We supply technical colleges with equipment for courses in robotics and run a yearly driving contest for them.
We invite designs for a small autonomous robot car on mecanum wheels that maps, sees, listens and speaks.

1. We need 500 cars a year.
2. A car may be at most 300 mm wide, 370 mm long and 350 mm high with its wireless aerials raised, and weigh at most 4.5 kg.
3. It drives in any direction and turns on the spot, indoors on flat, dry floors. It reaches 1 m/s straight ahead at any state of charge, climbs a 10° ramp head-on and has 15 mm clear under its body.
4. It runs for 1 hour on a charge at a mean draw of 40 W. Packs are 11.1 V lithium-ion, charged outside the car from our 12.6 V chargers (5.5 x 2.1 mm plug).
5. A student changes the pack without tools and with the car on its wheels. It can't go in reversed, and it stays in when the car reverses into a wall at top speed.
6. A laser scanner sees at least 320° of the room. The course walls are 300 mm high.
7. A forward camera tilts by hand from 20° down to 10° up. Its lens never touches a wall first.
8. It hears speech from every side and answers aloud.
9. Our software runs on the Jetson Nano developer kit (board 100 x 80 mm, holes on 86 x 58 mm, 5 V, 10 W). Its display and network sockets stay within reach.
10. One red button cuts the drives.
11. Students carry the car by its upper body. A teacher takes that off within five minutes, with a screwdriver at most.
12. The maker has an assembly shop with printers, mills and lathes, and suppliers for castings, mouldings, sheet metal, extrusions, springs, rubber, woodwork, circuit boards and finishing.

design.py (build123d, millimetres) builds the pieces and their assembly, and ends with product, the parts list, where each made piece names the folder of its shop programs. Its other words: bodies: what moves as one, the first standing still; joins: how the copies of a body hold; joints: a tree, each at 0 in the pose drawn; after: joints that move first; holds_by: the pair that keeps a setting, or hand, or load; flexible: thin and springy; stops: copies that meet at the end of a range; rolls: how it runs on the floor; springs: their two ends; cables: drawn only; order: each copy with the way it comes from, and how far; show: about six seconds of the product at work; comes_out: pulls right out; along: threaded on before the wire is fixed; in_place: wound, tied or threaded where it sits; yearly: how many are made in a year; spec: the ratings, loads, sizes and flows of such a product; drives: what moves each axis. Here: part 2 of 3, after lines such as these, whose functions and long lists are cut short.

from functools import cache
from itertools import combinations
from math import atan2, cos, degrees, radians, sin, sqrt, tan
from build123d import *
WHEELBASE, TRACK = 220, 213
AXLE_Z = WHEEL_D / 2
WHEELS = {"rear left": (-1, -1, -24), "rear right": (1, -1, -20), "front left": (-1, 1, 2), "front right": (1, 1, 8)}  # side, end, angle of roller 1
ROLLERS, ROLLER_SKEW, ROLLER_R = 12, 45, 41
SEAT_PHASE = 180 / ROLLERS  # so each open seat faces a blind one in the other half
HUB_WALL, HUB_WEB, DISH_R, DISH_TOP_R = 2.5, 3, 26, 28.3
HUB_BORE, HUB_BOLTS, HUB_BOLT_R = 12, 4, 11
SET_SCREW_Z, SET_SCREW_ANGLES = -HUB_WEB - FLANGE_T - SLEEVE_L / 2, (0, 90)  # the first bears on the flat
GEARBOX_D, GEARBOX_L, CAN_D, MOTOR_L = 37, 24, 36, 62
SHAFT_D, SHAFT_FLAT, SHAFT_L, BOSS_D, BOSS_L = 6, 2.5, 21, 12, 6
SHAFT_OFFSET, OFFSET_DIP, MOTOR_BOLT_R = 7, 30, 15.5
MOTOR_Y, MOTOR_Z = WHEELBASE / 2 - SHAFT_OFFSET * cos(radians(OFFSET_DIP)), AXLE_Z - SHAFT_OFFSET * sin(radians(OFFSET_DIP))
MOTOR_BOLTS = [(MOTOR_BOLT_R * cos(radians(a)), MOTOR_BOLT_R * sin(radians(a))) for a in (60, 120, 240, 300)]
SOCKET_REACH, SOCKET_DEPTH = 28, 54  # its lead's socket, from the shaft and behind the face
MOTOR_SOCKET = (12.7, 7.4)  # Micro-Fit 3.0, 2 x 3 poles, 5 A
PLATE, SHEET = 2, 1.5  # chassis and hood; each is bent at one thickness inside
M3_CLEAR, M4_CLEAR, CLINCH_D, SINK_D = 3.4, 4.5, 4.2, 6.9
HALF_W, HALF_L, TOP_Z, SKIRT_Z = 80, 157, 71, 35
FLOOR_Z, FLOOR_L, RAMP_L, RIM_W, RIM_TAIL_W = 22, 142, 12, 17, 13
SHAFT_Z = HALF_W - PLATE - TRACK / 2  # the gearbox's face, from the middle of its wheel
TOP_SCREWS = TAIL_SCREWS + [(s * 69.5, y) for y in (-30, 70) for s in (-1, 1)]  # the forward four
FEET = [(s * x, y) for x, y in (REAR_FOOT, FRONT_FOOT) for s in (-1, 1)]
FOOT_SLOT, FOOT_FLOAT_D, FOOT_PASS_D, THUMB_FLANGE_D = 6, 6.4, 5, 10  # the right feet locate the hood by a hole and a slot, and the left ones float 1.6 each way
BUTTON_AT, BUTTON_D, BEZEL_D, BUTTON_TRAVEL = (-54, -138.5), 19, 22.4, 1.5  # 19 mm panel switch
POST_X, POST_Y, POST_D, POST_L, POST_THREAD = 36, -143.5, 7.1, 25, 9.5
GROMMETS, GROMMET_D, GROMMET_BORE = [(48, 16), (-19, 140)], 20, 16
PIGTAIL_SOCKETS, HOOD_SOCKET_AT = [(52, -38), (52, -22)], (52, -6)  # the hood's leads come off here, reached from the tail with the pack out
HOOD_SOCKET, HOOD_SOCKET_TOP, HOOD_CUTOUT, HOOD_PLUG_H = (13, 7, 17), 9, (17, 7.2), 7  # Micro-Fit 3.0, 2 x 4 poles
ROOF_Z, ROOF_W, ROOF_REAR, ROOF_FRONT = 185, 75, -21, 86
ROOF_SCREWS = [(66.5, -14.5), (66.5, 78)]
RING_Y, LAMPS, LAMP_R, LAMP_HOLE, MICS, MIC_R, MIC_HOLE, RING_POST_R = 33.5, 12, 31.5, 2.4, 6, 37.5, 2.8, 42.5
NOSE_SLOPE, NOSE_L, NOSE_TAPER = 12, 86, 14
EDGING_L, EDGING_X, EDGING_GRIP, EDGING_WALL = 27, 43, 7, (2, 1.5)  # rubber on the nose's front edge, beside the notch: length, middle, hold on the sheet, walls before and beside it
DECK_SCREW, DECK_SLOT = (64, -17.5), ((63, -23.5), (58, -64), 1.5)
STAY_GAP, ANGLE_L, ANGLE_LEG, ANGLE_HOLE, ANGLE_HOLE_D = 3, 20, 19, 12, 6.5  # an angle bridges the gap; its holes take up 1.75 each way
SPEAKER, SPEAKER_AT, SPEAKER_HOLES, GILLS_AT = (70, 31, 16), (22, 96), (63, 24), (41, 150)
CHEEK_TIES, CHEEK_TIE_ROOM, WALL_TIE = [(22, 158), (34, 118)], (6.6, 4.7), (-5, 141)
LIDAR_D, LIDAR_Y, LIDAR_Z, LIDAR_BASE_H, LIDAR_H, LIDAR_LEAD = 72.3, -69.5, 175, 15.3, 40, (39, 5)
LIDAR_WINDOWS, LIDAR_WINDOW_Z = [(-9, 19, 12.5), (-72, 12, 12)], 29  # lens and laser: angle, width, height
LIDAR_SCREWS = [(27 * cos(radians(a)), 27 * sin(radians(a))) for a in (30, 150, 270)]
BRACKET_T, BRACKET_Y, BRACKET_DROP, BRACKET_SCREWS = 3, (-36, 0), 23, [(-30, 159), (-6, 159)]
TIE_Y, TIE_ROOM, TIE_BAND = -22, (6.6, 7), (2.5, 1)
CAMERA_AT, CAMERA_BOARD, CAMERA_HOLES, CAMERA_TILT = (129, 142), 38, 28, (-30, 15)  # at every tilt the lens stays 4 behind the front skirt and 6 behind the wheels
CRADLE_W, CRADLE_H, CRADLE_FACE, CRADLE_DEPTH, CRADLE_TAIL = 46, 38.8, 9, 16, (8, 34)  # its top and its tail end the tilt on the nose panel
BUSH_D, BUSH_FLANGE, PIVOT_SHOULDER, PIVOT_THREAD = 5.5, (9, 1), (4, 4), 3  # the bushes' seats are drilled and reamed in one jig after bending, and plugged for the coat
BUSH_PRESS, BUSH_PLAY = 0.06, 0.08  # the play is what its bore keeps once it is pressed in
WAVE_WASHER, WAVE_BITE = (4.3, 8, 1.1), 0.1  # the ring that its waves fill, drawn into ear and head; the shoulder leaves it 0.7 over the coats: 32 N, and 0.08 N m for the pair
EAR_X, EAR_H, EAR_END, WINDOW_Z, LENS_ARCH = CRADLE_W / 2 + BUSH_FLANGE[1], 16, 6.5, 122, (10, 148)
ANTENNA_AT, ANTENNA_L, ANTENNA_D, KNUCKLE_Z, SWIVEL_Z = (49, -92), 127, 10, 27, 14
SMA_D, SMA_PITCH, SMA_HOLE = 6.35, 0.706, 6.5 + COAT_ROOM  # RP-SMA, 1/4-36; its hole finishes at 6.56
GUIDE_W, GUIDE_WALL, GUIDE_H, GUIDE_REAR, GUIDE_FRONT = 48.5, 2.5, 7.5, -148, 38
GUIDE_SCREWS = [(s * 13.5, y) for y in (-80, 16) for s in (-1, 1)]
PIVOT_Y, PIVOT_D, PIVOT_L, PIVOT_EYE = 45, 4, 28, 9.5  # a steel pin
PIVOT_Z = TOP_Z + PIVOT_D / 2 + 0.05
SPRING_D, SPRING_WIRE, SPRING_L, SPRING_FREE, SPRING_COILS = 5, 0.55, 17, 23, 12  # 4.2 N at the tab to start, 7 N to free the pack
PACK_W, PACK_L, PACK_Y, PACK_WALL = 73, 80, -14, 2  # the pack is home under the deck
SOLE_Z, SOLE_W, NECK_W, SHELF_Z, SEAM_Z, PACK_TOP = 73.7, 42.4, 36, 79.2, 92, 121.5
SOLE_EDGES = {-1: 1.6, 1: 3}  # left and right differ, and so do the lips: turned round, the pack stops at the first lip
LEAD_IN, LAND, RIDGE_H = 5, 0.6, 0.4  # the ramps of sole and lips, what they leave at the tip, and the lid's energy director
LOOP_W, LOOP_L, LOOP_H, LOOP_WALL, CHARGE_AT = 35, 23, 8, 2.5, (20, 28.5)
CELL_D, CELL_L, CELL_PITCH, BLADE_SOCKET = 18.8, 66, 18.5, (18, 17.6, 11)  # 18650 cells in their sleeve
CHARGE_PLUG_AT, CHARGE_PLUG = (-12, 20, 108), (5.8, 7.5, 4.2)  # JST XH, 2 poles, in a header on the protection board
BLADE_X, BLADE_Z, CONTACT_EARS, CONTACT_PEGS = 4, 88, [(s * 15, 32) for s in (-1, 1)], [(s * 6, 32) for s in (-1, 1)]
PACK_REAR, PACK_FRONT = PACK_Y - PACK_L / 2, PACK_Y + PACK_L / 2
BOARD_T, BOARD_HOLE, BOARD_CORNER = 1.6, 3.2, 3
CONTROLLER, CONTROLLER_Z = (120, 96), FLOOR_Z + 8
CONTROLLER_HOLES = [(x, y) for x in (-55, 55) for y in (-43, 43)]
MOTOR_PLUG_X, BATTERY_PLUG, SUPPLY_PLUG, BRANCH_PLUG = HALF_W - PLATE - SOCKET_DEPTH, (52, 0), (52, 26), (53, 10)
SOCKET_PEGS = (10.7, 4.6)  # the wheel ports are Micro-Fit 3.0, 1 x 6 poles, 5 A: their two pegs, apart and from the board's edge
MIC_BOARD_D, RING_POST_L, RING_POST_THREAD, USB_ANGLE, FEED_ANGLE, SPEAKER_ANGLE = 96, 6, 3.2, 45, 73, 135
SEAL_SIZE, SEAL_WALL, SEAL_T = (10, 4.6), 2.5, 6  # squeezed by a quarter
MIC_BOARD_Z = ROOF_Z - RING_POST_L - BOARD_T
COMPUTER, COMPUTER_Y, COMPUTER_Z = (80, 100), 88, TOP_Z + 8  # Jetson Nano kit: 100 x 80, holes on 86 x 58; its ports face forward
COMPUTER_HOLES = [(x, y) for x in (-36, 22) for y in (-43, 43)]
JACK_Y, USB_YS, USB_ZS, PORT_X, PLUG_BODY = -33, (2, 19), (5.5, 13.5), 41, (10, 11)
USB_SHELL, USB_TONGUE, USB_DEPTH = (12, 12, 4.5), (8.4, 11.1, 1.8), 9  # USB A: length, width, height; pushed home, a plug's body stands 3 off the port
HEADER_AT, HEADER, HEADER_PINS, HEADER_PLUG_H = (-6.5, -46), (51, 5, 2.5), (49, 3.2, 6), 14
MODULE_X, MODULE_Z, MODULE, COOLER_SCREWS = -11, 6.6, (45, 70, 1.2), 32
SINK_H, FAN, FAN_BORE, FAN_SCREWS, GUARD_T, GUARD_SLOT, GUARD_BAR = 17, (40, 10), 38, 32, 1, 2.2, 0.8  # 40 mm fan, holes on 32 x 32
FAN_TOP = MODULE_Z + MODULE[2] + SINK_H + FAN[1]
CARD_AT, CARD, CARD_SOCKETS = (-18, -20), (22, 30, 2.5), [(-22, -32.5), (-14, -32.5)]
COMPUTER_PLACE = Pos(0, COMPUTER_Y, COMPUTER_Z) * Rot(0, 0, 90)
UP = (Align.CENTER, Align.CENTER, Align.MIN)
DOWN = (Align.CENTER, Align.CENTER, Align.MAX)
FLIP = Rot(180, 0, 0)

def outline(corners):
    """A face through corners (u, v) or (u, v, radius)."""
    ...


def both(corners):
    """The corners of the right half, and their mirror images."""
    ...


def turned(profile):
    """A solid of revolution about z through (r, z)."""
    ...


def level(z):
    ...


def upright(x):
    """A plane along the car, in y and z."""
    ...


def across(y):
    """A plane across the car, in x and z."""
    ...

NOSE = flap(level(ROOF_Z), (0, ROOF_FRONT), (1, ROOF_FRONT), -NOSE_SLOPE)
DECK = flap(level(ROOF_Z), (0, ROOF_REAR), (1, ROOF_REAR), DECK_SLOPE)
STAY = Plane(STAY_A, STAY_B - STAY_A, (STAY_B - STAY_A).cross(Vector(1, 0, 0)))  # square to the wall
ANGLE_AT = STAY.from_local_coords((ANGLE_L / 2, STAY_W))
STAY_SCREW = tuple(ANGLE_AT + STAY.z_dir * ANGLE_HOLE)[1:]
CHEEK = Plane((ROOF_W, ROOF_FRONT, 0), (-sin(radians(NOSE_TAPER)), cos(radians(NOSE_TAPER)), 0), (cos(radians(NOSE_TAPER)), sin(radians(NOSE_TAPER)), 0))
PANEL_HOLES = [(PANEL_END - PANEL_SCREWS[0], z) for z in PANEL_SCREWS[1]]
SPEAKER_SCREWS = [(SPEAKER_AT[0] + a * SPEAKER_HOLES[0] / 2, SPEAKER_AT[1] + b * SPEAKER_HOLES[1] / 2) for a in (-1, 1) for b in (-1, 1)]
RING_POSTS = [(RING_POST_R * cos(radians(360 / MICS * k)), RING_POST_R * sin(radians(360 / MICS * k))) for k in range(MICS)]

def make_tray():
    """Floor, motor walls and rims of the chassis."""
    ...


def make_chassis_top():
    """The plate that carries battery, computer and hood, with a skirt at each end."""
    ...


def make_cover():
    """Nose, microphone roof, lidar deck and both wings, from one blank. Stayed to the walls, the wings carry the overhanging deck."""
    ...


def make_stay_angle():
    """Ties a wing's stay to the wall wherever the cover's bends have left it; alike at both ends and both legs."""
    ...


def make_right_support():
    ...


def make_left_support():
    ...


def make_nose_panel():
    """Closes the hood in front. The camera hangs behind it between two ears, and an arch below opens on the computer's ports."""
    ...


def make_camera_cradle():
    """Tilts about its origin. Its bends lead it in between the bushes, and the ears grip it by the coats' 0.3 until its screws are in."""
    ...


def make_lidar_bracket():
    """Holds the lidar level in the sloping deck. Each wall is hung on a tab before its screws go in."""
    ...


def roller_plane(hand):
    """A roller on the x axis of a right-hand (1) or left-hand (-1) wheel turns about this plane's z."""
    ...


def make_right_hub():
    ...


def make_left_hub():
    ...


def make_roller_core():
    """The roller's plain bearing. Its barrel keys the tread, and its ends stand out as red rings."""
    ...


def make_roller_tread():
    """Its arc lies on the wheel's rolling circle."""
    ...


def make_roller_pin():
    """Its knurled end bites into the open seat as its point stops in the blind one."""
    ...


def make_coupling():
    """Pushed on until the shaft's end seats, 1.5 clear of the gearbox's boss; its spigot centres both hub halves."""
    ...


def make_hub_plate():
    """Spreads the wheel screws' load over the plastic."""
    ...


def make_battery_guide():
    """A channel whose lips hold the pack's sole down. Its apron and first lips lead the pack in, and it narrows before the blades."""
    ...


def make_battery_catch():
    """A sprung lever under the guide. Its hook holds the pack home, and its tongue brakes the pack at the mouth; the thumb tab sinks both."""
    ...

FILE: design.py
def make_spring_bridge():
    """Carries the catch's spring between the two pressed-in posts."""
    with BuildPart() as bridge:
        with BuildSketch():
            RectangleRounded(2 * POST_X + 12, 13, 4)
            Circle(3 / 2, mode=Mode.SUBTRACT)
            with Locations((-POST_X, 0), (POST_X, 0)):
                Circle(M4_CLEAR / 2, mode=Mode.SUBTRACT)
        extrude(amount=PLATE)
    return bridge.part


def make_catch_spring():
    with BuildPart() as spring:
        Cylinder(SPRING_D / 2, SPRING_L, align=UP)
        Cylinder(SPRING_D / 2 - SPRING_WIRE, SPRING_L, align=UP, mode=Mode.SUBTRACT)
    return spring.part


def pack_room(z, wall):
    """The outside (wall 0) or the inside of the pack, from its seam to the height z."""
    with BuildPart(mode=Mode.PRIVATE) as room:
        with BuildSketch(level(SEAM_Z)):
            RectangleRounded(PACK_W - 2 * wall, PACK_L - 2 * wall, 4 - wall)
        extrude(amount=z - SEAM_Z, taper=1)
    return room.part


def case_room():
    """The inside of the case, with the two troughs of its keel, two ribs that centre the socket, and the slots for the two blades."""
    with BuildPart(mode=Mode.PRIVATE) as room:
        add(pack_room(SHELF_Z + PACK_WALL, PACK_WALL))
        with BuildSketch(level(SHELF_Z + PACK_WALL)), GridLocations(NECK_W / 2 - 1.4, 0, 2, 1):
            RectangleRounded(NECK_W / 2 - 2.8, PACK_L - 2 * PACK_WALL - 2, 1)
        extrude(amount=SOLE_Z - SHELF_Z, taper=1)
        with BuildSketch(level(SOLE_Z + PACK_WALL)), Locations(*both([(BLADE_SOCKET[0] / 2 + 0.75, PACK_L / 2 - 8)])):
            Rectangle(1.5, 16)
        extrude(amount=BLADE_Z - SOLE_Z - PACK_WALL, taper=0.6, mode=Mode.SUBTRACT)
        with BuildSketch(level(SEAM_Z)), Locations((-BLADE_X, PACK_L / 2 - 1), (BLADE_X, PACK_L / 2 - 1)):
            Rectangle(4, 4)
        extrude(amount=BLADE_Z - 4 - SEAM_Z, taper=3)
    return room.part


def keel_groove(side):
    """Where the guide's lips run. It opens outward, with a long ramp at the front and a short chamfer at the rear."""
    end, ramp = PACK_L / 2, SOLE_EDGES[side] - LAND
    with BuildPart(mode=Mode.PRIVATE) as groove:
        for x, draft in ((NECK_W / 2, 0), (NECK_W / 2 + PACK_W, 1)):
            floor, roof, past = SOLE_Z + SOLE_EDGES[side] - draft, SHELF_Z + draft, end + LEAD_IN
            with BuildSketch(upright(side * x)):
                add(outline([(end - LEAD_IN, floor), (past, floor - 2 * ramp), (past, roof), (-past, roof), (-past, floor - 2), (-end - 1, floor - 2), (1 - end, floor)]))
        loft(ruled=True)
    return groove.part


def make_battery_case():
    """The lower shell of the pack, on a T-shaped keel."""
    with BuildPart() as case:
        add(pack_room(SHELF_Z, 0))
        with BuildSketch(level(SHELF_Z)):
            RectangleRounded(SOLE_W, PACK_L - 2 * (SEAM_Z - SHELF_Z) * tan(radians(1)), 1.5)
        extrude(amount=SOLE_Z - SHELF_Z, taper=1)
        add([keel_groove(-1), keel_groove(1), case_room()], mode=Mode.SUBTRACT)
    return case.part


def lid_lip():
    """Locates the lid in the case's long walls for the weld."""
    wall, tip, root = PACK_W / 2 - PACK_WALL, SEAM_Z - 1.5, PACK_TOP - PACK_WALL + 0.5
    with BuildPart(mode=Mode.PRIVATE) as lip:
        with BuildSketch(Plane.XZ):
            add(outline([(wall - 1, tip), (wall - 0.3, tip), (wall - 0.1, SEAM_Z), (wall + 0.5, SEAM_Z), (wall + 0.5, root), (wall - 1.3, root)]))
            mirror(about=Plane.YZ)
        extrude(amount=PACK_L / 2 - 8, both=True)
    return lip.part


def make_battery_lid():
    """The upper shell of the pack, with the charging socket's hole and a ridge on its rim that melts in the weld.
    A finger draws the pack by its loop, toward the thumb that is on the tab."""
    with BuildPart() as lid:
        add(pack_room(PACK_TOP, 0))
        fillet(lid.edges().group_by(Axis.Z)[-1], 2.5)
        with BuildSketch(level(SEAM_Z)), Locations((0, -PACK_L / 2)):
            RectangleRounded(LOOP_W, 2 * LOOP_L, 10)
            RectangleRounded(LOOP_W - 2 * LOOP_WALL, 2 * (LOOP_L - LOOP_WALL), 10 - LOOP_WALL, mode=Mode.SUBTRACT)
        extrude(amount=LOOP_H, taper=1)
        add(pack_room(PACK_TOP - PACK_WALL, PACK_WALL), mode=Mode.SUBTRACT)
        with Locations((*CHARGE_AT, PACK_TOP)):
            Hole(8.2 / 2, PACK_WALL)
        add(lid_lip())
        with BuildSketch(level(SEAM_Z)):
            RectangleRounded(PACK_W - PACK_WALL + 0.7, PACK_L - PACK_WALL + 0.7, 3.35)
            RectangleRounded(PACK_W - PACK_WALL - 0.7, PACK_L - PACK_WALL - 0.7, 2.65, mode=Mode.SUBTRACT)
        extrude(amount=-RIDGE_H, taper=30)
    return lid.part


# Boards


def make_controller_board():
    with BuildPart() as board:
        with BuildSketch():
            RectangleRounded(*CONTROLLER, BOARD_CORNER)
            with Locations(*CONTROLLER_HOLES):
                Circle(BOARD_HOLE / 2, mode=Mode.SUBTRACT)
            with GridLocations(2 * MOTOR_PLUG_X, CONTROLLER[1] - 2 * SOCKET_PEGS[1], 2, 2), GridLocations(SOCKET_PEGS[0], 0, 2, 1):
                Circle(3 / 2, mode=Mode.SUBTRACT)
        extrude(amount=BOARD_T)
    return board.part


def make_microphone_board():
    with BuildPart() as board:
        with BuildSketch():
            Circle(MIC_BOARD_D / 2)
            with Locations(*RING_POSTS):
                Circle(BOARD_HOLE / 2, mode=Mode.SUBTRACT)
        extrude(amount=BOARD_T)
    return board.part


def make_microphone_seal():
    """A foam ring from each microphone to its hole in the roof."""
    with BuildPart() as seal:
        with BuildSketch():
            RectangleRounded(*(v + 2 * SEAL_WALL for v in SEAL_SIZE), SEAL_WALL + 0.5)
            RectangleRounded(*SEAL_SIZE, 0.5, mode=Mode.SUBTRACT)
        extrude(amount=SEAL_T)
    return seal.part


# Bought units


def make_gear_motor():
    """Gearbox, brushless motor and the cap with its driver and encoder. The face is z = 0 and the output lies on z."""
    with BuildPart() as motor:
        with Locations((SHAFT_OFFSET, 0)):
            add(turned([(0, 0), (GEARBOX_D / 2, 0, 0.5), (GEARBOX_D / 2, -GEARBOX_L), (CAN_D / 2 - 1, -GEARBOX_L), (CAN_D / 2 - 1, -GEARBOX_L - 1), (CAN_D / 2, -GEARBOX_L - 1), (CAN_D / 2, 15 - MOTOR_L),
                        (CAN_D / 2 - 0.6, 15 - MOTOR_L), (CAN_D / 2 - 0.6, -MOTOR_L, 1.5), (0, -MOTOR_L)]))
        Cylinder(BOSS_D / 2, BOSS_L, align=UP)
        with Locations((0, 0, -10)):
            Cylinder(SHAFT_D / 2 + 0.02, 10 + BOSS_L, align=UP, mode=Mode.SUBTRACT)
        with Locations((SHAFT_OFFSET, 0)), PolarLocations(MOTOR_BOLT_R, 6, 30):
            Cylinder(3 / 2, 6, align=DOWN, mode=Mode.SUBTRACT)
        with Locations((SOCKET_REACH - 5, 0, -SOCKET_DEPTH)):
            Box(10, *MOTOR_SOCKET)
            with Locations((3, 0, 0)):
                Box(4, *(v - 1.4 for v in MOTOR_SOCKET), mode=Mode.SUBTRACT)
    return motor.part


def make_motor_shaft():
    with BuildPart() as shaft:
        add(turned([(0, -9.9), (SHAFT_D / 2, -9.9), (SHAFT_D / 2, SHAFT_L - 0.5), (SHAFT_D / 2 - 0.5, SHAFT_L), (0, SHAFT_L)]))
        with Locations((SHAFT_FLAT + 1, 0, SHAFT_L)):
            Box(2, SHAFT_D, 12, align=DOWN, mode=Mode.SUBTRACT)
    return shaft.part


def make_lidar_base():
    """Its lead leaves a boss at the rear through a sleeve. Its underside has three M3 inserts."""
    r = LIDAR_D / 2
    with BuildPart() as base:
        with BuildSketch():
            add(outline(both([(10.5, -r - 5.5, 2), (10.5, 0.7 - r, 3), (16, 5.5 - r)])))
        extrude(amount=5)
        fillet(base.edges().group_by(Axis.Z)[-1].filter_by_position(Axis.Y, -2 * r, 4 - r), 1.5)
        add(turned([(0, 0), (r - 1, 0), (r - 0.2, 1), (r, LIDAR_BASE_H), (10.05, LIDAR_BASE_H), (10.05, 6), (0, 6)]))
        with Locations((0, -LIDAR_LEAD[0])):
            Cone(2, 2.5, LIDAR_LEAD[1], align=DOWN)
        with Locations(*LIDAR_SCREWS):
            Cylinder(3 / 2, 6, align=UP, mode=Mode.SUBTRACT)
    return base.part


def make_lidar_head():
    r, seam = LIDAR_D / 2, LIDAR_BASE_H + 0.7
    with BuildPart() as head:
        add(turned([(0, 6.1), (10, 6.1), (10, seam), (r, seam), (r, LIDAR_H - 4.5, 1), (r - 3.5, LIDAR_H, 1), (0, LIDAR_H)]))
        with Locations((0, 0, LIDAR_H)), PolarLocations(29.5, 2, 52):
            Cylinder(2.3, 5, align=DOWN, mode=Mode.SUBTRACT)
        for angle, width, height in LIDAR_WINDOWS:
            with BuildSketch(Plane(Rot(0, 0, angle) * Location(Plane.XZ.offset(r - 7)))), Locations((0, LIDAR_WINDOW_Z)):
                Ellipse(width / 2, height / 2)
            extrude(amount=8, mode=Mode.SUBTRACT)
    return head.part


def make_camera():
    """A 38 mm board camera with an M12 lens; its board's front is z = 0."""
    with BuildPart() as camera:
        with BuildSketch():
            RectangleRounded(CAMERA_BOARD, CAMERA_BOARD, 2)
            with GridLocations(CAMERA_HOLES, CAMERA_HOLES, 2, 2):
                Circle(2.7 / 2, mode=Mode.SUBTRACT)
        extrude(amount=-BOARD_T)
        Box(15, 15, 4, align=UP)
        add(turned([(0, 0), (7, 0), (7, 10), (6, 10), (6, 14), (8, 14), (8, 19), (6.5, 19), (5.5, 18), (0, 18.6)]))
        with Locations((0, 0, -BOARD_T)):
            Box(10, 5, 4, align=DOWN)
    return camera.part


def make_computer():
    """Jetson Nano carrier board with its module, and under that the wireless card with two U.FL plugs on it."""
    with BuildPart() as computer:
        with BuildSketch():
            RectangleRounded(*COMPUTER, 3)
            with Locations(*COMPUTER_HOLES):
                Circle(2.75 / 2, mode=Mode.SUBTRACT)
        extrude(amount=BOARD_T)
        for x, y, z, size in ((12, 0, BOARD_T, (6, 72, 5)), (MODULE_X, 0, MODULE_Z, MODULE), (*CARD_AT, BOARD_T, CARD), *((*at, BOARD_T + CARD[2], (3, 5, 2)) for at in CARD_SOCKETS),
                              (*HEADER_AT, BOARD_T, HEADER), (*HEADER_AT, BOARD_T + HEADER[2], HEADER_PINS), (-37.5, 20, BOARD_T, (5, 30, 2.5))):
            with Locations((x, y, z)):
                Box(*size, align=UP)
        with Locations((MODULE_X, 0, MODULE_Z)), GridLocations(COOLER_SCREWS, COOLER_SCREWS, 2, 2):
            Cylinder(2.2 / 2, MODULE[2], align=UP, mode=Mode.SUBTRACT)
    return computer.part


def make_computer_ports():
    """Supply jack, display, two double USB and Ethernet."""
    with BuildPart() as ports:
        with Locations((PORT_X - 8, -0.5, BOARD_T)):
            Box(10, 76, 0.5, align=UP)
        for y, width, height in ((JACK_Y, 9, 11), (-17, 17, 16), (USB_YS[0], 14.5, 15.5), (USB_YS[1], 14.5, 15.5), (36, 16, 13.5)):
            with Locations((PORT_X - 8, y, BOARD_T)):
                Box(16, width, height, align=UP)
        with BuildSketch(upright(PORT_X)):
            with Locations((JACK_Y, 8)):
                Circle(5.5 / 2)
            with Locations(*[(y, z) for y in (-17, *USB_YS) for z in USB_ZS]):
                Rectangle(*USB_SHELL[1:])
            with Locations((36, 8)):
                Rectangle(11.7, 8)
        extrude(amount=-USB_DEPTH, mode=Mode.SUBTRACT)
        with Locations(*[(PORT_X - USB_DEPTH + USB_TONGUE[0] / 2, y, z) for y in USB_YS for z in USB_ZS]):  # each tongue lies in the upper half
            Box(*USB_TONGUE, align=UP)
    return ports.part


def make_computer_cooler():
    """Finned sink and 40 mm fan; four screws pass through the module into a spring plate under it."""
    with BuildPart() as cooler:
        with Locations((MODULE_X, 0, MODULE_Z)):
            Box(COOLER_SCREWS + 5, COOLER_SCREWS + 5, 0.5, align=DOWN)
            with GridLocations(COOLER_SCREWS, COOLER_SCREWS, 2, 2):
                Cylinder(2 / 2, MODULE[2], align=UP)
        with Locations((MODULE_X, 0, MODULE_Z + MODULE[2])):
            Box(40, 58, 3, align=UP)
            with GridLocations(38.8 / 9, 0, 10, 1):
                Box(1.2, 58, SINK_H, align=UP)
            with GridLocations(FAN_SCREWS, FAN_SCREWS, 2, 2):
                Box(8, 8, SINK_H, align=UP)
        with BuildSketch(level(FAN_TOP - FAN[1])), Locations((MODULE_X, 0)):
            RectangleRounded(FAN[0], FAN[0], 3)
            Circle(FAN_BORE / 2, mode=Mode.SUBTRACT)
        extrude(amount=FAN[1])
        with BuildSketch(level(FAN_TOP - FAN[1])), Locations((MODULE_X, 0)):
            Circle(9)
            with PolarLocations(13, 7):
                Rectangle(10, 4, rotation=25)
        extrude(amount=FAN[1] - 1.5)
        with Locations((MODULE_X, 0, FAN_TOP)), GridLocations(FAN_SCREWS, FAN_SCREWS, 2, 2):
            Cylinder(M3_CLEAR / 2, FAN[1], align=DOWN, mode=Mode.SUBTRACT)
            Cylinder(3 / 2, FAN[1] + 7, align=DOWN, mode=Mode.SUBTRACT)
    return cooler.part


def make_fan_guard():
    """Ring slots and four spokes; it lies under the heads of the fan's own screws."""
    with BuildPart() as guard:
        with BuildSketch():
            RectangleRounded(FAN[0], FAN[0], 3)
            for k in range(4):
                r = FAN_BORE / 2 - k * (GUARD_SLOT + GUARD_BAR)
                Circle(r, mode=Mode.SUBTRACT)
                Circle(r - GUARD_SLOT)
            with PolarLocations(FAN_BORE / 4, 4, 45):
                Rectangle(FAN_BORE / 2 + 1, 2 * GUARD_BAR)
            with GridLocations(FAN_SCREWS, FAN_SCREWS, 2, 2):
                Circle(M3_CLEAR / 2, mode=Mode.SUBTRACT)
        extrude(amount=GUARD_T)
    return guard.part


def make_usb_plug(hand):
    """USB A, keyed by the room for the socket's tongue; its lead leaves upward (1) or downward (-1)."""
    length, width, height = USB_SHELL
    with BuildPart() as plug:
        with Locations((length / 2 - USB_DEPTH, 0, 0)):
            Box(length, width, height + 0.04)
        with Locations((USB_TONGUE[0] / 2 - USB_DEPTH, 0, USB_TONGUE[2] / 2)):
            Box(USB_TONGUE[0] + 0.5, USB_TONGUE[1] + 0.2, USB_TONGUE[2] + 0.15, mode=Mode.SUBTRACT)
        with BuildSketch(level(-3.5 * hand)), Locations((length - USB_DEPTH + PLUG_BODY[0] / 2, 0)):
            RectangleRounded(PLUG_BODY[0], 15, 2)
        extrude(amount=hand * (PLUG_BODY[1] + 3.5))
    return plug.part


def make_supply_plug():
    """5.5 x 2.1 barrel plug, angled upward."""
    with BuildPart() as plug:
        with BuildSketch(Plane.YZ):
            Circle(5.54 / 2)
        extrude(amount=-9)
        with BuildSketch(level(-4)), Locations((PLUG_BODY[0] / 2, 0)):
            RectangleRounded(PLUG_BODY[0], 9, 2)
        extrude(amount=PLUG_BODY[1] + 4)
    return plug.part


def make_header_plug():
    """It fills the whole 2 x 20 header. One cavity is blanked and that unused pin clipped, so it goes on one way only."""
    with BuildPart() as plug:
        Box(*HEADER[:2], HEADER_PLUG_H, align=UP)
        Box(HEADER_PINS[0], HEADER_PINS[1] - 0.04, HEADER_PINS[2] + 1, align=UP, mode=Mode.SUBTRACT)
    return plug.part


def make_hood_socket():
    """Its two sprung ears snap under the chassis top, whose upper face is z = 0."""
    (length, width, height), ear = HOOD_SOCKET, HOOD_CUTOUT[0] / 2
    foot = HOOD_SOCKET_TOP - height
    with BuildPart() as socket:
        with Locations((0, 0, foot)):
            Box(*HOOD_SOCKET, align=UP)
        Box(2 * ear + 3, width, 1.4, align=UP)
        with BuildSketch(Plane.XZ):
            add(outline([(length / 2, foot), (ear, foot), (ear, -PLATE - 3), (ear + 0.6, -PLATE), (ear, -PLATE), (ear, -0.5), (ear - 0.8, -0.5), (ear - 0.8, foot + 1), (length / 2, foot + 1)]))
            mirror(about=Plane.YZ)
        extrude(amount=2, both=True)
        with Locations((0, 0, HOOD_SOCKET_TOP)):
            Box(length - 1.6, width - 1.6, HOOD_PLUG_H, align=DOWN, mode=Mode.SUBTRACT)
    return socket.part


def make_hood_plug():
    """Keyed, with a thumb latch at the rear; z = 0 is its socket's mouth."""
    length, width, _ = HOOD_SOCKET
    with BuildPart() as plug:
        Box(length, width, HOOD_PLUG_H, align=UP)
        Box(length - 1.6, width - 1.56, HOOD_PLUG_H - 0.2, align=DOWN)
        with BuildSketch(Plane.YZ):
            back = -width / 2
            add(outline([(back, 1), (back, 2), (back - 1.4, 2), (back - 2.4, HOOD_PLUG_H), (back - 3.4, HOOD_PLUG_H), (back - 2.2, -4), (back - 0.2, -4), (back - 0.2, -3), (back - 1.2, -3), (back - 1.2, 1)]))
        extrude(amount=1.7, both=True)
    return plug.part


def make_charging_plug():
    """Keyed; it goes in toward -y, where y = 0 is its header's floor."""
    with BuildPart() as plug:
        Box(CHARGE_PLUG[0] + 0.04, *CHARGE_PLUG[1:], align=(Align.CENTER, Align.MIN, Align.CENTER))
    return plug.part


def make_coax_plug():
    """RP-SMA plug; z = 0 is the end of its socket."""
    with BuildPart() as plug:
        with BuildSketch(level(-5)):
            RegularPolygon(4, 6, major_radius=False)
        extrude(amount=8)
        Cylinder(1.6, 10, align=UP)
        Cylinder(SMA_D / 2, 5, align=DOWN, mode=Mode.SUBTRACT)
    return plug.part


def make_charging_socket():
    """5.5 x 2.1 panel socket."""
    with BuildPart() as socket:
        add(turned([(0, -13), (3.25, -13), (3.25, -8), (4, -8), (4, 0), (5, 0), (5, 2), (2.9, 2), (2.9, -8), (1, -8), (1, 0), (0, 0)]))
    return socket.part


def make_speaker():
    """A boxed loudspeaker with four M3 inserts; it faces +z."""
    with BuildPart() as speaker:
        with BuildSketch():
            RectangleRounded(*SPEAKER[:2], 2)
        extrude(amount=-SPEAKER[2])
        with BuildSketch():
            SlotOverall(52, 22)
        extrude(amount=-2, mode=Mode.SUBTRACT)
        with GridLocations(*SPEAKER_HOLES, 2, 2):
            Cylinder(3 / 2, 7, align=DOWN, mode=Mode.SUBTRACT)
    return speaker.part


def make_button():
    r = BUTTON_D / 2
    with BuildPart() as button:
        add(turned([(0, -22), (r, -22, 1), (r, 0), (BEZEL_D / 2, 0), (BEZEL_D / 2, 1, 0.5), (r + 0.2, 2.2, 0.5), (r - 0.55, 2.2), (r - 0.55, -3 - BUTTON_TRAVEL), (0, -3 - BUTTON_TRAVEL)]))
        with Locations((0, 0, -22)):
            Box(10, 6, 4, align=DOWN)
    return button.part


def make_button_dome():
    r = BUTTON_D / 2 - 0.65
    with BuildPart() as dome:
        with BuildSketch(Plane.XZ):
            with BuildLine():
                Polyline((0, 5), (0, -3), (r, -3), (r, 2))
                TangentArc((0, 5), (r, 2), tangent=(1, 0))
            make_face()
        revolve(axis=Axis.Z)
    return dome.part


def make_antenna_socket():
    """RP-SMA bulkhead socket, with z = 0 on the deck's top."""
    with BuildPart() as socket:
        add(turned([(0, -11), (1.5, -11), (1.5, -SHEET - 2), (SMA_D / 2, -SHEET - 2), (SMA_D / 2, 9.5), (0, 9.5)]))
        with BuildSketch(level(-SHEET)):
            RegularPolygon(4, 6, major_radius=False)
        extrude(amount=-2)
    return socket.part


def make_socket_nut():
    with BuildPart() as nut:
        Cylinder(5.4, 0.8, align=UP)
        with BuildSketch():
            RegularPolygon(4, 6, major_radius=False)
        extrude(amount=2)
        Hole(SMA_D / 2)
    return nut.part


def make_antenna_sleeve():
    r = ANTENNA_D / 2
    with BuildPart() as sleeve:
        add(turned([(SMA_D / 2, 2.4), (r - 0.4, 2.4), (r + 0.1, 3), (r + 0.1, SWIVEL_Z - 0.4), (r - 0.3, SWIVEL_Z), (2.5, SWIVEL_Z), (2.5, SWIVEL_Z + 5), (0, SWIVEL_Z + 5), (0, 9.5), (SMA_D / 2, 9.5)]))
    return sleeve.part


def make_antenna_knuckle():
    r = ANTENNA_D / 2
    with BuildPart() as knuckle:
        add(turned([(2.5, SWIVEL_Z), (r - 0.3, SWIVEL_Z), (r, SWIVEL_Z + 0.4), (r, KNUCKLE_Z + r), (0, KNUCKLE_Z + r), (0, SWIVEL_Z + 5), (2.5, SWIVEL_Z + 5)]))
        with BuildSketch(Plane.YZ):
            add(outline([(-r, 0), (r, 0), (r, KNUCKLE_Z + r), (-r, KNUCKLE_Z + r, r)]))
        extrude(amount=r + 1, both=True, mode=Mode.INTERSECT)
        with Locations((0, -2, KNUCKLE_Z - 3)):
            Box(4, 10, 10, align=UP, mode=Mode.SUBTRACT)
        with Locations(Plane.YZ.shift_origin((0, 0, KNUCKLE_Z))):
            Cylinder(1, 2 * r + 1, mode=Mode.SUBTRACT)
    return knuckle.part


def make_antenna_whip():
    r, root = ANTENNA_D / 2, KNUCKLE_Z + ANTENNA_D / 2 + 0.1
    with BuildPart() as whip:
        add(turned([(0, root), (r, root), (r, root + 12), (r - 0.6, ANTENNA_L - 22), (r - 0.9, ANTENNA_L - 21), (r - 0.9, ANTENNA_L, 3.5), (0, ANTENNA_L)]))
        with BuildSketch(Plane.YZ), Locations((0, KNUCKLE_Z + 4)):
            SlotCenterToCenter(8, 5.9, rotation=90)
        extrude(amount=2, both=True)
        with Locations(Plane.YZ.shift_origin((0, 0, KNUCKLE_Z))):
            Cylinder(1, 2 * r - 0.6)
    return whip.part


def make_cells():
    """Six 18650 cells in one sleeve, with their protection board, its charging header and the blade socket. Each slot is a funnel to a sprung contact that gives 0.5 either way."""
    z, face = SHELF_Z + PACK_WALL + CELL_D / 2, PACK_L / 2 - PACK_WALL - 0.5
    with BuildPart() as cells:
        with BuildSketch(Plane.YZ), Locations((-9, z + CELL_PITCH / 2)):
            with GridLocations(CELL_PITCH, CELL_PITCH, 3, 2):
                Circle(CELL_D / 2)
            Rectangle(2 * CELL_PITCH, CELL_PITCH + 12)
            Rectangle(2 * CELL_PITCH + 12, CELL_PITCH)
        extrude(amount=CELL_L / 2, both=True)
        with Locations((0, 18.5, z - 8)):
            Box(50, 3, 32, align=UP)
        with BuildSketch(across(CHARGE_PLUG_AT[1])), Locations(CHARGE_PLUG_AT[::2]):
            Rectangle(CHARGE_PLUG[0] + 1.6, CHARGE_PLUG[2] + 1.6)
            Rectangle(*CHARGE_PLUG[::2], mode=Mode.SUBTRACT)
        extrude(amount=1.5 - CHARGE_PLUG[1])
        with Locations((0, face - BLADE_SOCKET[1] / 2, BLADE_Z)):
            Box(*BLADE_SOCKET)
        with BuildSketch(level(BLADE_Z)), Locations((-BLADE_X, face), (BLADE_X, face)):
            add(outline(both([(0.425, -9.5), (0.425, -3), (1.6, 0)])))
        extrude(amount=3.75, both=True, mode=Mode.SUBTRACT)
    return cells.part

def make_contact_block():
    """Two pointed blades on a screwed foot, which the guide's pegs locate; it stands on z = 0 with its face at y = 0."""
    reach, height = CONTACT_EARS[1][1] - PACK_FRONT - 0.1, BLADE_Z - TOP_Z - GUIDE_WALL
    with BuildPart() as block:
        with BuildSketch(), Locations((0, reach)):
            RectangleRounded(38, 2 * reach - 1, 2)
            with Locations(*[(x, 0) for x, _ in CONTACT_EARS]):
                Circle(M3_CLEAR / 2, mode=Mode.SUBTRACT)
        extrude(amount=2)
        with Locations((0, reach, 0)):
            Box(20, 2 * reach, height + 5, align=UP)
        with Locations(*[(x, reach, 0) for x, _ in CONTACT_PEGS]):
            Cylinder(3.1 / 2, 3, align=UP, mode=Mode.SUBTRACT)
        with BuildSketch(level(height)), Locations((-BLADE_X, 0), (BLADE_X, 0)):
            add(outline(both([(0.15, -10), (0.4, -9), (0.4, 0)])))
        extrude(amount=2.75, both=True)
    return block.part


def make_grommet():
    r, bore = GROMMET_D / 2, GROMMET_BORE / 2
    with BuildPart() as grommet:
        add(turned([(bore, 1.5), (r + 2, 1.5, 1), (r + 2, 0), (r, 0), (r, -PLATE), (r + 0.8, -PLATE), (r + 0.8, -PLATE - 0.5), (r - 0.3, -PLATE - 2), (bore, -PLATE - 2)]))
    return grommet.part


def make_nose_edging():
    """A rubber channel, cut to length; the sheet's front edge is y = 0 and its outer skin z = 0."""
    front, side = EDGING_WALL
    with BuildPart() as edging:
        with BuildSketch(Plane.YZ):
            add(outline([(-EDGING_GRIP, -SHEET - side), (front, -SHEET - side, side), (front, side, side), (-EDGING_GRIP, side), (-EDGING_GRIP, 0), (0, 0), (0, -SHEET), (-EDGING_GRIP, -SHEET)]))
        extrude(amount=EDGING_L / 2, both=True)
    return edging.part


def make_cable_tie(room):
    """Drawn up round its leads, which run along z; the sheet's far face is y = 0."""
    (width, height), (wide, thick) = room, TIE_BAND
    with BuildPart() as tie:
        with BuildSketch(), Locations((0, height / 2)):
            RectangleRounded(width + 2 * thick, height + 2 * thick, 1.5)
            RectangleRounded(width, height, 0.5, mode=Mode.SUBTRACT)
        extrude(amount=wide / 2, both=True)
        with Locations((0, height + 2, 0)):
            Box(4.5, 3.5, 4.5)
    return tie.part


def make_thumb_cap():
    """The knurled cap of a panel screw. Its flange covers the foot's hole wherever the screw stands in it."""
    with BuildPart() as cap:
        add(turned([(1.6, 0), (THUMB_FLANGE_D / 2, 0), (THUMB_FLANGE_D / 2, 1), (3.9, 1.2), (3.9, 2), (4.8, 2.5), (4.8, 9, 0.8), (3.3, 9), (3.3, 7.5), (1.6, 7.5)]))
        with Locations((0, 0, 2)), PolarLocations(5, 18):
            Cylinder(0.45, 6, align=UP, mode=Mode.SUBTRACT)
    return cap.part


# Standard parts


def screw(d, length, head, key=0):
    """A screw with the head's profile (r, z), and a hexagon socket key wide or else a cross recess."""
    top = max(p[1] for p in head)
    with BuildPart() as part:
        add(turned([(0, -length), (0.38 * d, -length), (d / 2, 0.12 * d - length), *head, (0, top)]))
        with BuildSketch(level(top)):
            if key:
                RegularPolygon(key / 2, 6, major_radius=False)
            else:
                Rectangle(d, d / 4)
                Rectangle(d / 4, d)
        extrude(amount=-0.4 * d, mode=Mode.SUBTRACT)
    return part.part


def cap_screw(d, length):
    r, key = {2.5: (2.25, 2), 3: (2.75, 2.5), 4: (3.5, 3)}[d]
    return screw(d, length, [(d / 2, 0), (r, 0), (r, 0.9 * d), (r - 0.08 * d, d)], key)


def button_screw(length):
    return screw(3, length, [(1.5, 0), (2.85, 0), (2.85, 0.25), (2.6, 0.66), (1.9, 1.3), (1.25, 1.65)], 2)


def washer_screw():
    """M3 x 6 button head on its captive 9 x 0.8 washer, whose underside is z = 0."""
    return screw(3, 5.2, [(1.5, 0), (4.5, 0), (4.5, 0.8), (2.85, 0.8), (2.85, 1.05), (2.6, 1.46), (1.9, 2.1), (1.25, 2.45)], 2)


def shoulder_screw():
    r, length = PIVOT_SHOULDER[0] / 2, PIVOT_SHOULDER[1]
    return screw(3, length + PIVOT_THREAD, [(1.5, -length), (r, -length), (r, 0), (4, 0), (4, 2.7), (3.7, 3)], 2.5)


def make_pivot_bush():
    """Its flange is the tilt's friction face; z = 0 is the ear's inner face."""
    bore, r, (flange, t) = (PIVOT_SHOULDER[0] + BUSH_PLAY + BUSH_PRESS) / 2, (BUSH_D + BUSH_PRESS) / 2, BUSH_FLANGE
    with BuildPart() as bush:
        add(turned([(bore, -t), (flange / 2 - 0.3, -t), (flange / 2, 0.3 - t), (flange / 2, 0), (r, 0), (r, SHEET - 0.4), (r - 0.3, SHEET - 0.1), (bore, SHEET - 0.1)]))
    return bush.part


def hexagon_nut(d, key, height):
    with BuildPart() as nut:
        with BuildSketch():
            RegularPolygon(key / 2, 6, major_radius=False, rotation=30)
            Circle(d / 2, mode=Mode.SUBTRACT)
        extrude(amount=height)
    return nut.part


def ring(bore, d, height):
    return turned([(bore / 2, 0), (d / 2, 0), (d / 2, height), (bore / 2, height)])


def make_hexagon_post():
    """Blind self-clinching standoff M4, its hexagon head in the sheet's face."""
    with BuildPart() as post:
        add(turned([(0, 0), (POST_D / 2, 0), (POST_D / 2, POST_L), (2, POST_L), (2, POST_L - POST_THREAD), (0, POST_L - POST_THREAD)]))
        with BuildSketch():
            RegularPolygon(7.9 / 2, 6, major_radius=False, rotation=15)
        extrude(amount=-0.3)
        with BuildSketch(level(-0.3)):
            Circle(2.7)
            Circle(1, mode=Mode.SUBTRACT)
        extrude(amount=0.2, mode=Mode.SUBTRACT)
    return post.part


# Where the copies stand


def wheel_place(side, end, angle):
    return Location(Plane((side * TRACK / 2, end * WHEELBASE / 2, AXLE_Z), (0, sin(radians(angle)), cos(radians(angle))), (side, 0, 0))) * Rot(0, 0, -SEAT_PHASE)


def on_wall(side, y, z, x):
    """Facing outward on a side wall."""
    return Location(Plane((side * x, y, z), (0, 1, 0), (side, 0, 0)))


def on_cheek(side, u, z, depth):
    p, n = CHEEK.offset(-depth).from_local_coords((u, z)), CHEEK.z_dir
    return Location(Plane((side * p.X, p.Y, p.Z), (0, 0, 1), (side * n.X, n.Y, 0)))


HANDS = [-side * end for side, end, _ in WHEELS.values()]
AXLES = [wheel_place(*w) for w in WHEELS.values()]
ROLLER_PLACES = [axle * Rot(0, 0, SEAT_PHASE + 360 / ROLLERS * k) * Location(roller_plane(hand)) * Rot(180 * (k % 2), 0, 0) for axle, hand in zip(AXLES, HANDS) for k in range(ROLLERS)]
SET_SCREW_PLACES = [axle * Rot(0, 0, angle) * Pos(r + 5, 0, SET_SCREW_Z) * Rot(0, 90, 0) for axle in AXLES for angle, r in zip(SET_SCREW_ANGLES, (SHAFT_FLAT, SHAFT_D / 2))]
HUB_BOLT_PLACES = [axle * Rot(0, 0, 45 + 360 / HUB_BOLTS * k) * Pos(HUB_BOLT_R, 0, HUB_WEB + SHEET) for axle in AXLES for k in range(HUB_BOLTS)]
MOTOR_PLACES = [Location(Plane((side * (HALF_W - PLATE), end * WHEELBASE / 2, AXLE_Z), (0, end * (MOTOR_Y - WHEELBASE / 2), MOTOR_Z - AXLE_Z), (side, 0, 0))) for side, end, _ in WHEELS.values()]
MOTOR_SCREW_PLACES = [on_wall(side, end * MOTOR_Y + y, MOTOR_Z + z, HALF_W) for side, end, _ in WHEELS.values() for y, z in MOTOR_BOLTS]
ANTENNA_PLACES = [Location(DECK) * Pos(s * ANTENNA_AT[0], ANTENNA_AT[1]) for s in (-1, 1)]
EDGING_PLACES = [Location(NOSE) * Pos(s * EDGING_X, NOSE_L) for s in (-1, 1)]
COVER_SCREW_PLACES = [p for s in (-1, 1) for p in (*(Pos(s * x, y, ROOF_Z) for x, y in ROOF_SCREWS), Location(DECK) * Pos(s * DECK_SCREW[0], DECK_SCREW[1]))]
PANEL_SCREW_PLACES = [on_cheek(s, u, z, 0) for s in (-1, 1) for u, z in PANEL_HOLES]
BRACKET_SCREW_PLACES = [on_wall(s, y, z, ROOF_W) for s in (-1, 1) for y, z in BRACKET_SCREWS]
ANGLE_PLACES = [Location(Plane((s * ROOF_W, ANGLE_AT.Y, ANGLE_AT.Z), (s, 0, 0), -STAY.z_dir)) for s in (-1, 1)]
WING_SCREW_PLACES = [on_wall(s, *STAY_SCREW, ROOF_W + SHEET) for s in (-1, 1)]
STAY_SCREW_PLACES = [place * Pos(ANGLE_HOLE, 0, -SHEET) * FLIP for place in ANGLE_PLACES]
CHEEK_TIE_PLACES = [on_cheek(s, *CHEEK_TIES[k], 0) * Rot(-90, 0, 0) for s, k in ((-1, 0), (1, 0), (-1, 1))]
WALL_TIE_PLACE = on_wall(1, *WALL_TIE, ROOF_W) * Rot(-90, 0, 0)
PIVOT_PLACES = [on_wall(s, *CAMERA_AT, EAR_X) for s in (-1, 1)]
CAMERA_PLACE = Location(Plane((0, CAMERA_AT[0] + CRADLE_FACE - 6, CAMERA_AT[1]), (1, 0, 0), (0, 1, 0)))
CAMERA_SCREW_PLACES = [CAMERA_PLACE * Pos(a * CAMERA_HOLES / 2, b * CAMERA_HOLES / 2) for a in (-1, 1) for b in (-1, 1)]
USB_PLACES = [*(COMPUTER_PLACE * Pos(PORT_X, y, USB_ZS[1]) for y in USB_YS), COMPUTER_PLACE * Pos(PORT_X, USB_YS[1], USB_ZS[0])]  # microphones, camera, controller
JACK_PLACE, HEADER_PLACE = COMPUTER_PLACE * Pos(PORT_X, JACK_Y, 8), COMPUTER_PLACE * Pos(*HEADER_AT, BOARD_T + HEADER[2])
PIGTAIL_PLACES = [Pos(x, y, TOP_Z - PLATE + SHEET) for x, y in PIGTAIL_SOCKETS]
CHARGE_PLACE = Pos(CHARGE_AT[0], PACK_Y + CHARGE_AT[1], PACK_TOP + RIDGE_H)
CHARGE_PLUG_PLACE = Pos(0, PACK_Y) * Pos(CHARGE_PLUG_AT)
BUTTON_PLACE, HOOD_SOCKET_PLACE, GUARD_PLACE = Pos(*BUTTON_AT, TOP_Z), Pos(*HOOD_SOCKET_AT, TOP_Z), COMPUTER_PLACE * Pos(MODULE_X, 0, FAN_TOP)
HOOD_PLUG_PLACE = HOOD_SOCKET_PLACE * Pos(0, 0, HOOD_SOCKET_TOP)
FAN_HOLES = [(a * FAN_SCREWS / 2, b * FAN_SCREWS / 2) for a in (-1, 1) for b in (-1, 1)]


def behind(place, depth):
    """On the far side of the sheets under a screw's head."""
    return place * Pos(0, 0, -depth) * FLIP


# The sheet that each clinch nut is pressed into, and its place
NUTS = [*(("Tray-1", behind(Pos(x, y, TOP_Z), 2 * PLATE)) for x, y in TOP_SCREWS + FEET),
        *(("Chassis top-1", behind(Pos(x, y, TOP_Z), PLATE)) for x, y in GUIDE_SCREWS + CONTACT_EARS),
        *(("Left support-1" if p.position.X < 0 else "Right support-1", behind(p, 2 * SHEET)) for p in COVER_SCREW_PLACES + WING_SCREW_PLACES),
        *(("Nose panel-1", behind(p, 2 * SHEET)) for p in PANEL_SCREW_PLACES),
        *(("Lidar bracket-1", behind(p, SHEET + BRACKET_T)) for p in BRACKET_SCREW_PLACES),
        *(("Cover-1", behind(p, 2 * SHEET)) for p in STAY_SCREW_PLACES),
        *(("Camera cradle-1", behind(p, BUSH_FLANGE[1] + SHEET)) for p in PIVOT_PLACES)]
PIVOT_HEAD = PIVOT_SHOULDER[1] - BUSH_FLANGE[1] - (SHEET - 0.9)  # from the ear's inner face: the shoulder seats on the clinch nut's shank

if __name__ == "__main__":
    right_hub, left_hub, core, tread, pin = make_right_hub(), make_left_hub(), make_roller_core(), make_roller_tread(), make_roller_pin()
    coupling, hub_plate, stay_angle, tie, cheek_tie = make_coupling(), make_hub_plate(), make_stay_angle(), make_cable_tie(TIE_ROOM), make_cable_tie(CHEEK_TIE_ROOM)
    grommet, coax_plug, pivot_bush, pivot_screw, wing_screw = make_grommet(), make_coax_plug(), make_pivot_bush(), shoulder_screw(), washer_screw()
    motor, shaft, seal, thumb_cap, hexagon_post, usb_plug = make_gear_motor(), make_motor_shaft(), make_microphone_seal(), make_thumb_cap(), make_hexagon_post(), make_usb_plug(1)
    socket, socket_nut, sleeve, knuckle, whip = make_antenna_socket(), make_socket_nut(), make_antenna_sleeve(), make_antenna_knuckle(), make_antenna_whip()
    clinch_nut = turned([(1.5, -0.9), (CLINCH_D / 2, -0.9), (CLINCH_D / 2, 0), (3.15, 0), (3.15, 1.5), (1.5, 1.5)])
    blind_post = turned([(0, 0), (CLINCH_D / 2, 0), (CLINCH_D / 2, RING_POST_L), (1.5, RING_POST_L), (1.5, RING_POST_L - RING_POST_THREAD), (0, RING_POST_L - RING_POST_THREAD)])
    stud = turned([(0, 0), (1.5, 0), (1.5, 5.64), (1.15, 6), (0, 6)])
    board_post, computer_post, camera_post, washer = ring(3, CLINCH_D, 8), ring(2.5, CLINCH_D, 10), ring(2.5, CLINCH_D, 6), ring(*WAVE_WASHER)
    cap_25x6, cap_3x6, cap_3x8, cap_3x10, cap_3x12, cap_4x8 = cap_screw(2.5, 6), cap_screw(3, 6), cap_screw(3, 8), cap_screw(3, 10), cap_screw(3, 12), cap_screw(4, 8)
    button_3x4, button_3x6, button_3x8, button_3x16 = button_screw(4), button_screw(6), button_screw(8), button_screw(16)
    dowel = turned([(0, 0), (PIVOT_D / 2 - 0.4, 0), (PIVOT_D / 2, 0.4), (PIVOT_D / 2, PIVOT_L - 0.4), (PIVOT_D / 2 - 0.4, PIVOT_L), (0, PIVOT_L)])
    sunk_3x8, set_screw = screw(3, 8, [(1.5, -1.86), (3.36, 0)], 2), screw(4, 5, [(2, 0)], 2)
    thumb_screw, nose_edging = screw(3, 15, [(1.5, 0), (3.2, 0), (3.2, 1.6), (2, 2.4)]), make_nose_edging()
    assembly = Compound(children=[
        Location() * make_tray(),  # Tray-1
        Location() * make_chassis_top(),  # Chassis top-1
        Location() * make_cover(),  # Cover-1
        Location() * make_left_support(),  # Left support-1
        Location() * make_right_support(),  # Right support-1
        Location() * make_nose_panel(),  # Nose panel-1
        Location() * make_lidar_bracket(),  # Lidar bracket-1
        Pos(0, *CAMERA_AT) * make_camera_cradle(),  # Camera cradle-1
        *[place * clinch_nut for _, place in NUTS],  # Clinch nut
        *[Pos(x, y, TOP_Z) * cap_3x8 for x, y in TOP_SCREWS],  # Chassis screw
        *[Pos(x, y, TOP_Z + SHEET) * thumb_cap for x, y in FEET],  # Thumb cap
        *[Pos(x, y, TOP_Z + SHEET + 7.5) * thumb_screw for x, y in FEET],  # Thumb screw
        *[place * cap_3x6 for place in COVER_SCREW_PLACES],  # Cover screw
        *[place * nose_edging for place in EDGING_PLACES],  # Nose edging
        *[place * stay_angle for place in ANGLE_PLACES],  # Stay angle
        *[place * wing_screw for place in STAY_SCREW_PLACES + WING_SCREW_PLACES],  # Wing screw
        *[place * button_3x6 for place in PANEL_SCREW_PLACES],  # Panel screw
        *[place * button_3x8 for place in BRACKET_SCREW_PLACES],  # Bracket screw
        *[place * motor for place in MOTOR_PLACES],  # Gear motor
        *[axle * Pos(0, 0, SHAFT_Z) * shaft for axle in AXLES],  # Motor shaft
        *[place * button_3x6 for place in MOTOR_SCREW_PLACES],  # Motor screw, thread lock
        *[axle * coupling for axle in AXLES],  # Coupling
        *[place * set_screw for place in SET_SCREW_PLACES],  # Set screw, thread lock
        *[axle * half * right_hub for axle, hand in zip(AXLES, HANDS) if hand > 0 for half in (FLIP, Location())],  # Right-hand hub
        *[axle * half * left_hub for axle, hand in zip(AXLES, HANDS) if hand < 0 for half in (FLIP, Location())],  # Left-hand hub
        *[axle * Pos(0, 0, HUB_WEB) * hub_plate for axle in AXLES],  # Hub plate
        *[place * cap_3x12 for place in HUB_BOLT_PLACES],  # Wheel screw, thread lock
        *[place * core for place in ROLLER_PLACES],  # Roller core
        *[place * tread for place in ROLLER_PLACES],  # Roller tread
        *[place * pin for place in ROLLER_PLACES],  # Roller pin
        Pos(0, 0, CONTROLLER_Z) * make_controller_board(),  # Controller board-1
        *[Pos(x, y, FLOOR_Z) * board_post for x, y in CONTROLLER_HOLES],  # Controller standoff
        *[Pos(x, y, CONTROLLER_Z + BOARD_T) * button_3x6 for x, y in CONTROLLER_HOLES],  # Controller screw
        BUTTON_PLACE * make_button(),  # Power button-1
        BUTTON_PLACE * make_button_dome(),  # Button dome-1
        behind(BUTTON_PLACE, PLATE) * hexagon_nut(BUTTON_D, 22, 3),  # Button nut-1
        *[Pos(x, y, TOP_Z) * grommet for x, y in GROMMETS],  # Grommet
        Location() * make_battery_guide(),  # Battery guide-1
        *[Pos(x, y, TOP_Z + GUIDE_WALL - 0.09) * sunk_3x8 for x, y in GUIDE_SCREWS],  # Guide screw
        Location() * make_battery_catch(),  # Battery catch-1
        Pos(-PIVOT_L / 2, PIVOT_Y, PIVOT_Z) * Rot(0, 90, 0) * dowel,  # Catch pin-1
        *[Pos(x, POST_Y, TOP_Z) * FLIP * hexagon_post for x in (-POST_X, POST_X)],  # Bridge post
        Pos(0, POST_Y, TOP_Z - POST_L - PLATE) * make_spring_bridge(),  # Spring bridge-1
        Pos(0, POST_Y, TOP_Z - POST_L - PLATE) * stud,  # Spring stud-1
        *[behind(Pos(x, POST_Y, TOP_Z), POST_L + PLATE) * cap_4x8 for x in (-POST_X, POST_X)],  # Bridge screw
        Pos(0, POST_Y, TOP_Z - POST_L) * make_catch_spring(),  # Catch spring-1
        Pos(0, PACK_FRONT + 0.1, TOP_Z + GUIDE_WALL) * make_contact_block(),  # Contact block-1
        *[Pos(x, y, TOP_Z + GUIDE_WALL + 2) * cap_3x10 for x, y in CONTACT_EARS],  # Contact screw
        Pos(0, PACK_Y) * make_battery_case(),  # Battery case-1
        Pos(0, PACK_Y, RIDGE_H) * make_battery_lid(),  # Battery lid-1
        Pos(0, PACK_Y) * make_cells(),  # Battery cells-1
        CHARGE_PLACE * make_charging_socket(),  # Charging socket-1
        behind(CHARGE_PLACE, PACK_WALL) * hexagon_nut(8, 10, 2),  # Charging nut-1
        CHARGE_PLUG_PLACE * make_charging_plug(),  # Charging plug-1
        COMPUTER_PLACE * make_computer(),  # Computer-1
        COMPUTER_PLACE * make_computer_ports(),  # Computer ports-1
        COMPUTER_PLACE * make_computer_cooler(),  # Computer cooler-1
        GUARD_PLACE * make_fan_guard(),  # Fan guard-1
        *[GUARD_PLACE * Pos(x, y, GUARD_T) * button_3x16 for x, y in FAN_HOLES],  # Guard screw
        *[COMPUTER_PLACE * Pos(x, y, -10) * computer_post for x, y in COMPUTER_HOLES],  # Computer standoff
        *[COMPUTER_PLACE * Pos(x, y, BOARD_T) * cap_25x6 for x, y in COMPUTER_HOLES],  # Computer screw
        *[place * usb_plug for place in USB_PLACES[:2]],  # USB plug
        USB_PLACES[2] * make_usb_plug(-1),  # Controller USB plug-1
        JACK_PLACE * make_supply_plug(),  # Supply plug-1
        HEADER_PLACE * make_header_plug(),  # Header plug-1
        HOOD_SOCKET_PLACE * make_hood_socket(),  # Hood socket-1
        HOOD_PLUG_PLACE * make_hood_plug(),  # Hood plug-1
        *[place * socket for place in PIGTAIL_PLACES],  # Pigtail socket
        *[place * Pos(0, 0, 9.5) * coax_plug for place in PIGTAIL_PLACES],  # Coax plug
        on_wall(-1, *SPEAKER_AT, ROOF_W - SHEET) * make_speaker(),  # Speaker-1
        *[on_wall(-1, y, z, ROOF_W) * button_3x6 for y, z in SPEAKER_SCREWS],  # Speaker screw
        Pos(0, LIDAR_Y, LIDAR_Z) * make_lidar_base(),  # Lidar base-1
        Pos(0, LIDAR_Y, LIDAR_Z) * make_lidar_head(),  # Lidar head-1
        *[behind(Pos(x, LIDAR_Y + y, LIDAR_Z), BRACKET_T) * button_3x8 for x, y in LIDAR_SCREWS],  # Lidar screw
        Location(Plane((0, TIE_Y, LIDAR_Z), (1, 0, 0), (0, 1, 0))) * tie,  # Cable tie-1
        WALL_TIE_PLACE * tie,  # Cable tie-2
        *[place * cheek_tie for place in CHEEK_TIE_PLACES],  # Cheek tie
        Pos(0, RING_Y, MIC_BOARD_Z) * make_microphone_board(),  # Microphone board-1
        *[Pos(x, RING_Y + y, ROOF_Z) * FLIP * blind_post for x, y in RING_POSTS],  # Ring standoff
        *[Pos(x, RING_Y + y, MIC_BOARD_Z) * FLIP * button_3x4 for x, y in RING_POSTS],  # Ring screw
        *[Pos(0, RING_Y, (MIC_BOARD_Z + BOARD_T + ROOF_Z - SHEET - SEAL_T) / 2) * Rot(0, 0, -360 / MICS * k) * Pos(0, MIC_R) * seal for k in range(MICS)],  # Microphone seal
        CAMERA_PLACE * make_camera(),  # Camera-1
        *[place * camera_post for place in (p * Pos(0, 0, 6) * FLIP for p in CAMERA_SCREW_PLACES)],  # Camera standoff
        *[behind(place, BOARD_T) * cap_25x6 for place in CAMERA_SCREW_PLACES],  # Camera screw
        *[place * pivot_bush for place in PIVOT_PLACES],  # Pivot bush
        *[place * Pos(0, 0, SHEET - WAVE_BITE) * washer for place in PIVOT_PLACES],  # Wave washer
        *[place * Pos(0, 0, PIVOT_HEAD) * pivot_screw for place in PIVOT_PLACES],  # Pivot screw, thread lock
        *[place * socket for place in ANTENNA_PLACES],  # Antenna socket
        *[place * socket_nut for place in ANTENNA_PLACES + [Pos(x, y, TOP_Z) for x, y in PIGTAIL_SOCKETS]],  # Socket nut
        *[place * sleeve for place in ANTENNA_PLACES],  # Antenna sleeve
        *[place * knuckle for place in ANTENNA_PLACES],  # Antenna knuckle
        *[place * whip for place in ANTENNA_PLACES],  # Antenna whip
    ])


def copies(piece, first, last=None):
    """The names of the copies first to last; with one number, of the first so many."""
    return [f"{piece}-{k}" for k in (range(first, last + 1) if last else range(1, first + 1))]


def xyz(v):
    return [round(c, 4) for c in v]


def way(place):
    return xyz(Plane(place).z_dir)


def nuts_of(sheet):
    return [f"Clinch nut-{k}" for k, (owner, _) in enumerate(NUTS, 1) if owner == sheet]


def thread(male, d, pitch, start, end):
    return {"male": male, "d": d, "pitch": pitch, "from": list(start), "to": list(end)}


def made(name, material, finish):
    return {name: {"folder": name.lower().replace(" ", "_").replace("-", "_"), "material": material, "finish": finish}}


def unit(bought, finish, material, grams, *threads):
    return {"bought": bought, "finish": finish, "material": material, "grams": grams, **({"threads": list(threads)} if threads else {})}


def put(names, toward, travel):
    return {"put": [names] if isinstance(names, str) else names, "from": list(toward), "travel": travel}


def press_nuts(sheet):
    return [put(name, way(NUTS[int(name.split("-")[1]) - 1][1]), 8) for name in nuts_of(sheet)]


def drive_in(piece, places, travel=20):
    return [put(f"{piece}-{k}", way(place), travel) for k, place in enumerate(places, 1)]


ABOVE, BELOW = (0, 0, 1), (0, 0, -1)
PAINT, SHEET_METAL = "#2b2927 paint", "aluminium 5052-H32"
MOTOR = "brushless servo gear motor 37 mm 12 V 12 W, gearbox 30:1, 320 rpm, with driver (4 A limit, stall cut-off) and Hall encoder"
LIDAR = "lidar scanner 360 degrees 16 m (YDLIDAR G4 class) 5 V 2.5 W, with brushless motor and encoder"
JETSON = "Jetson Nano developer kit 5 V 10 W, with wireless card, heat sink and fan"
ANTENNA = "dipole antenna 2.4/5 GHz RP-SMA with friction swivel and torque hinge"
SWITCH = "latching push button switch 19 mm 24 V 3 A"
HUBS = [copies("Right-hand hub" if hand > 0 else "Left-hand hub", 2 * HANDS[:k].count(hand) + 1, 2 * HANDS[:k].count(hand) + 2) for k, hand in enumerate(HANDS)]
ROLLER_NUMBERS = {name: range(ROLLERS * k + 1, ROLLERS * (k + 1) + 1) for k, name in enumerate(WHEELS)}
SIDES = {"left": 1, "right": 2}
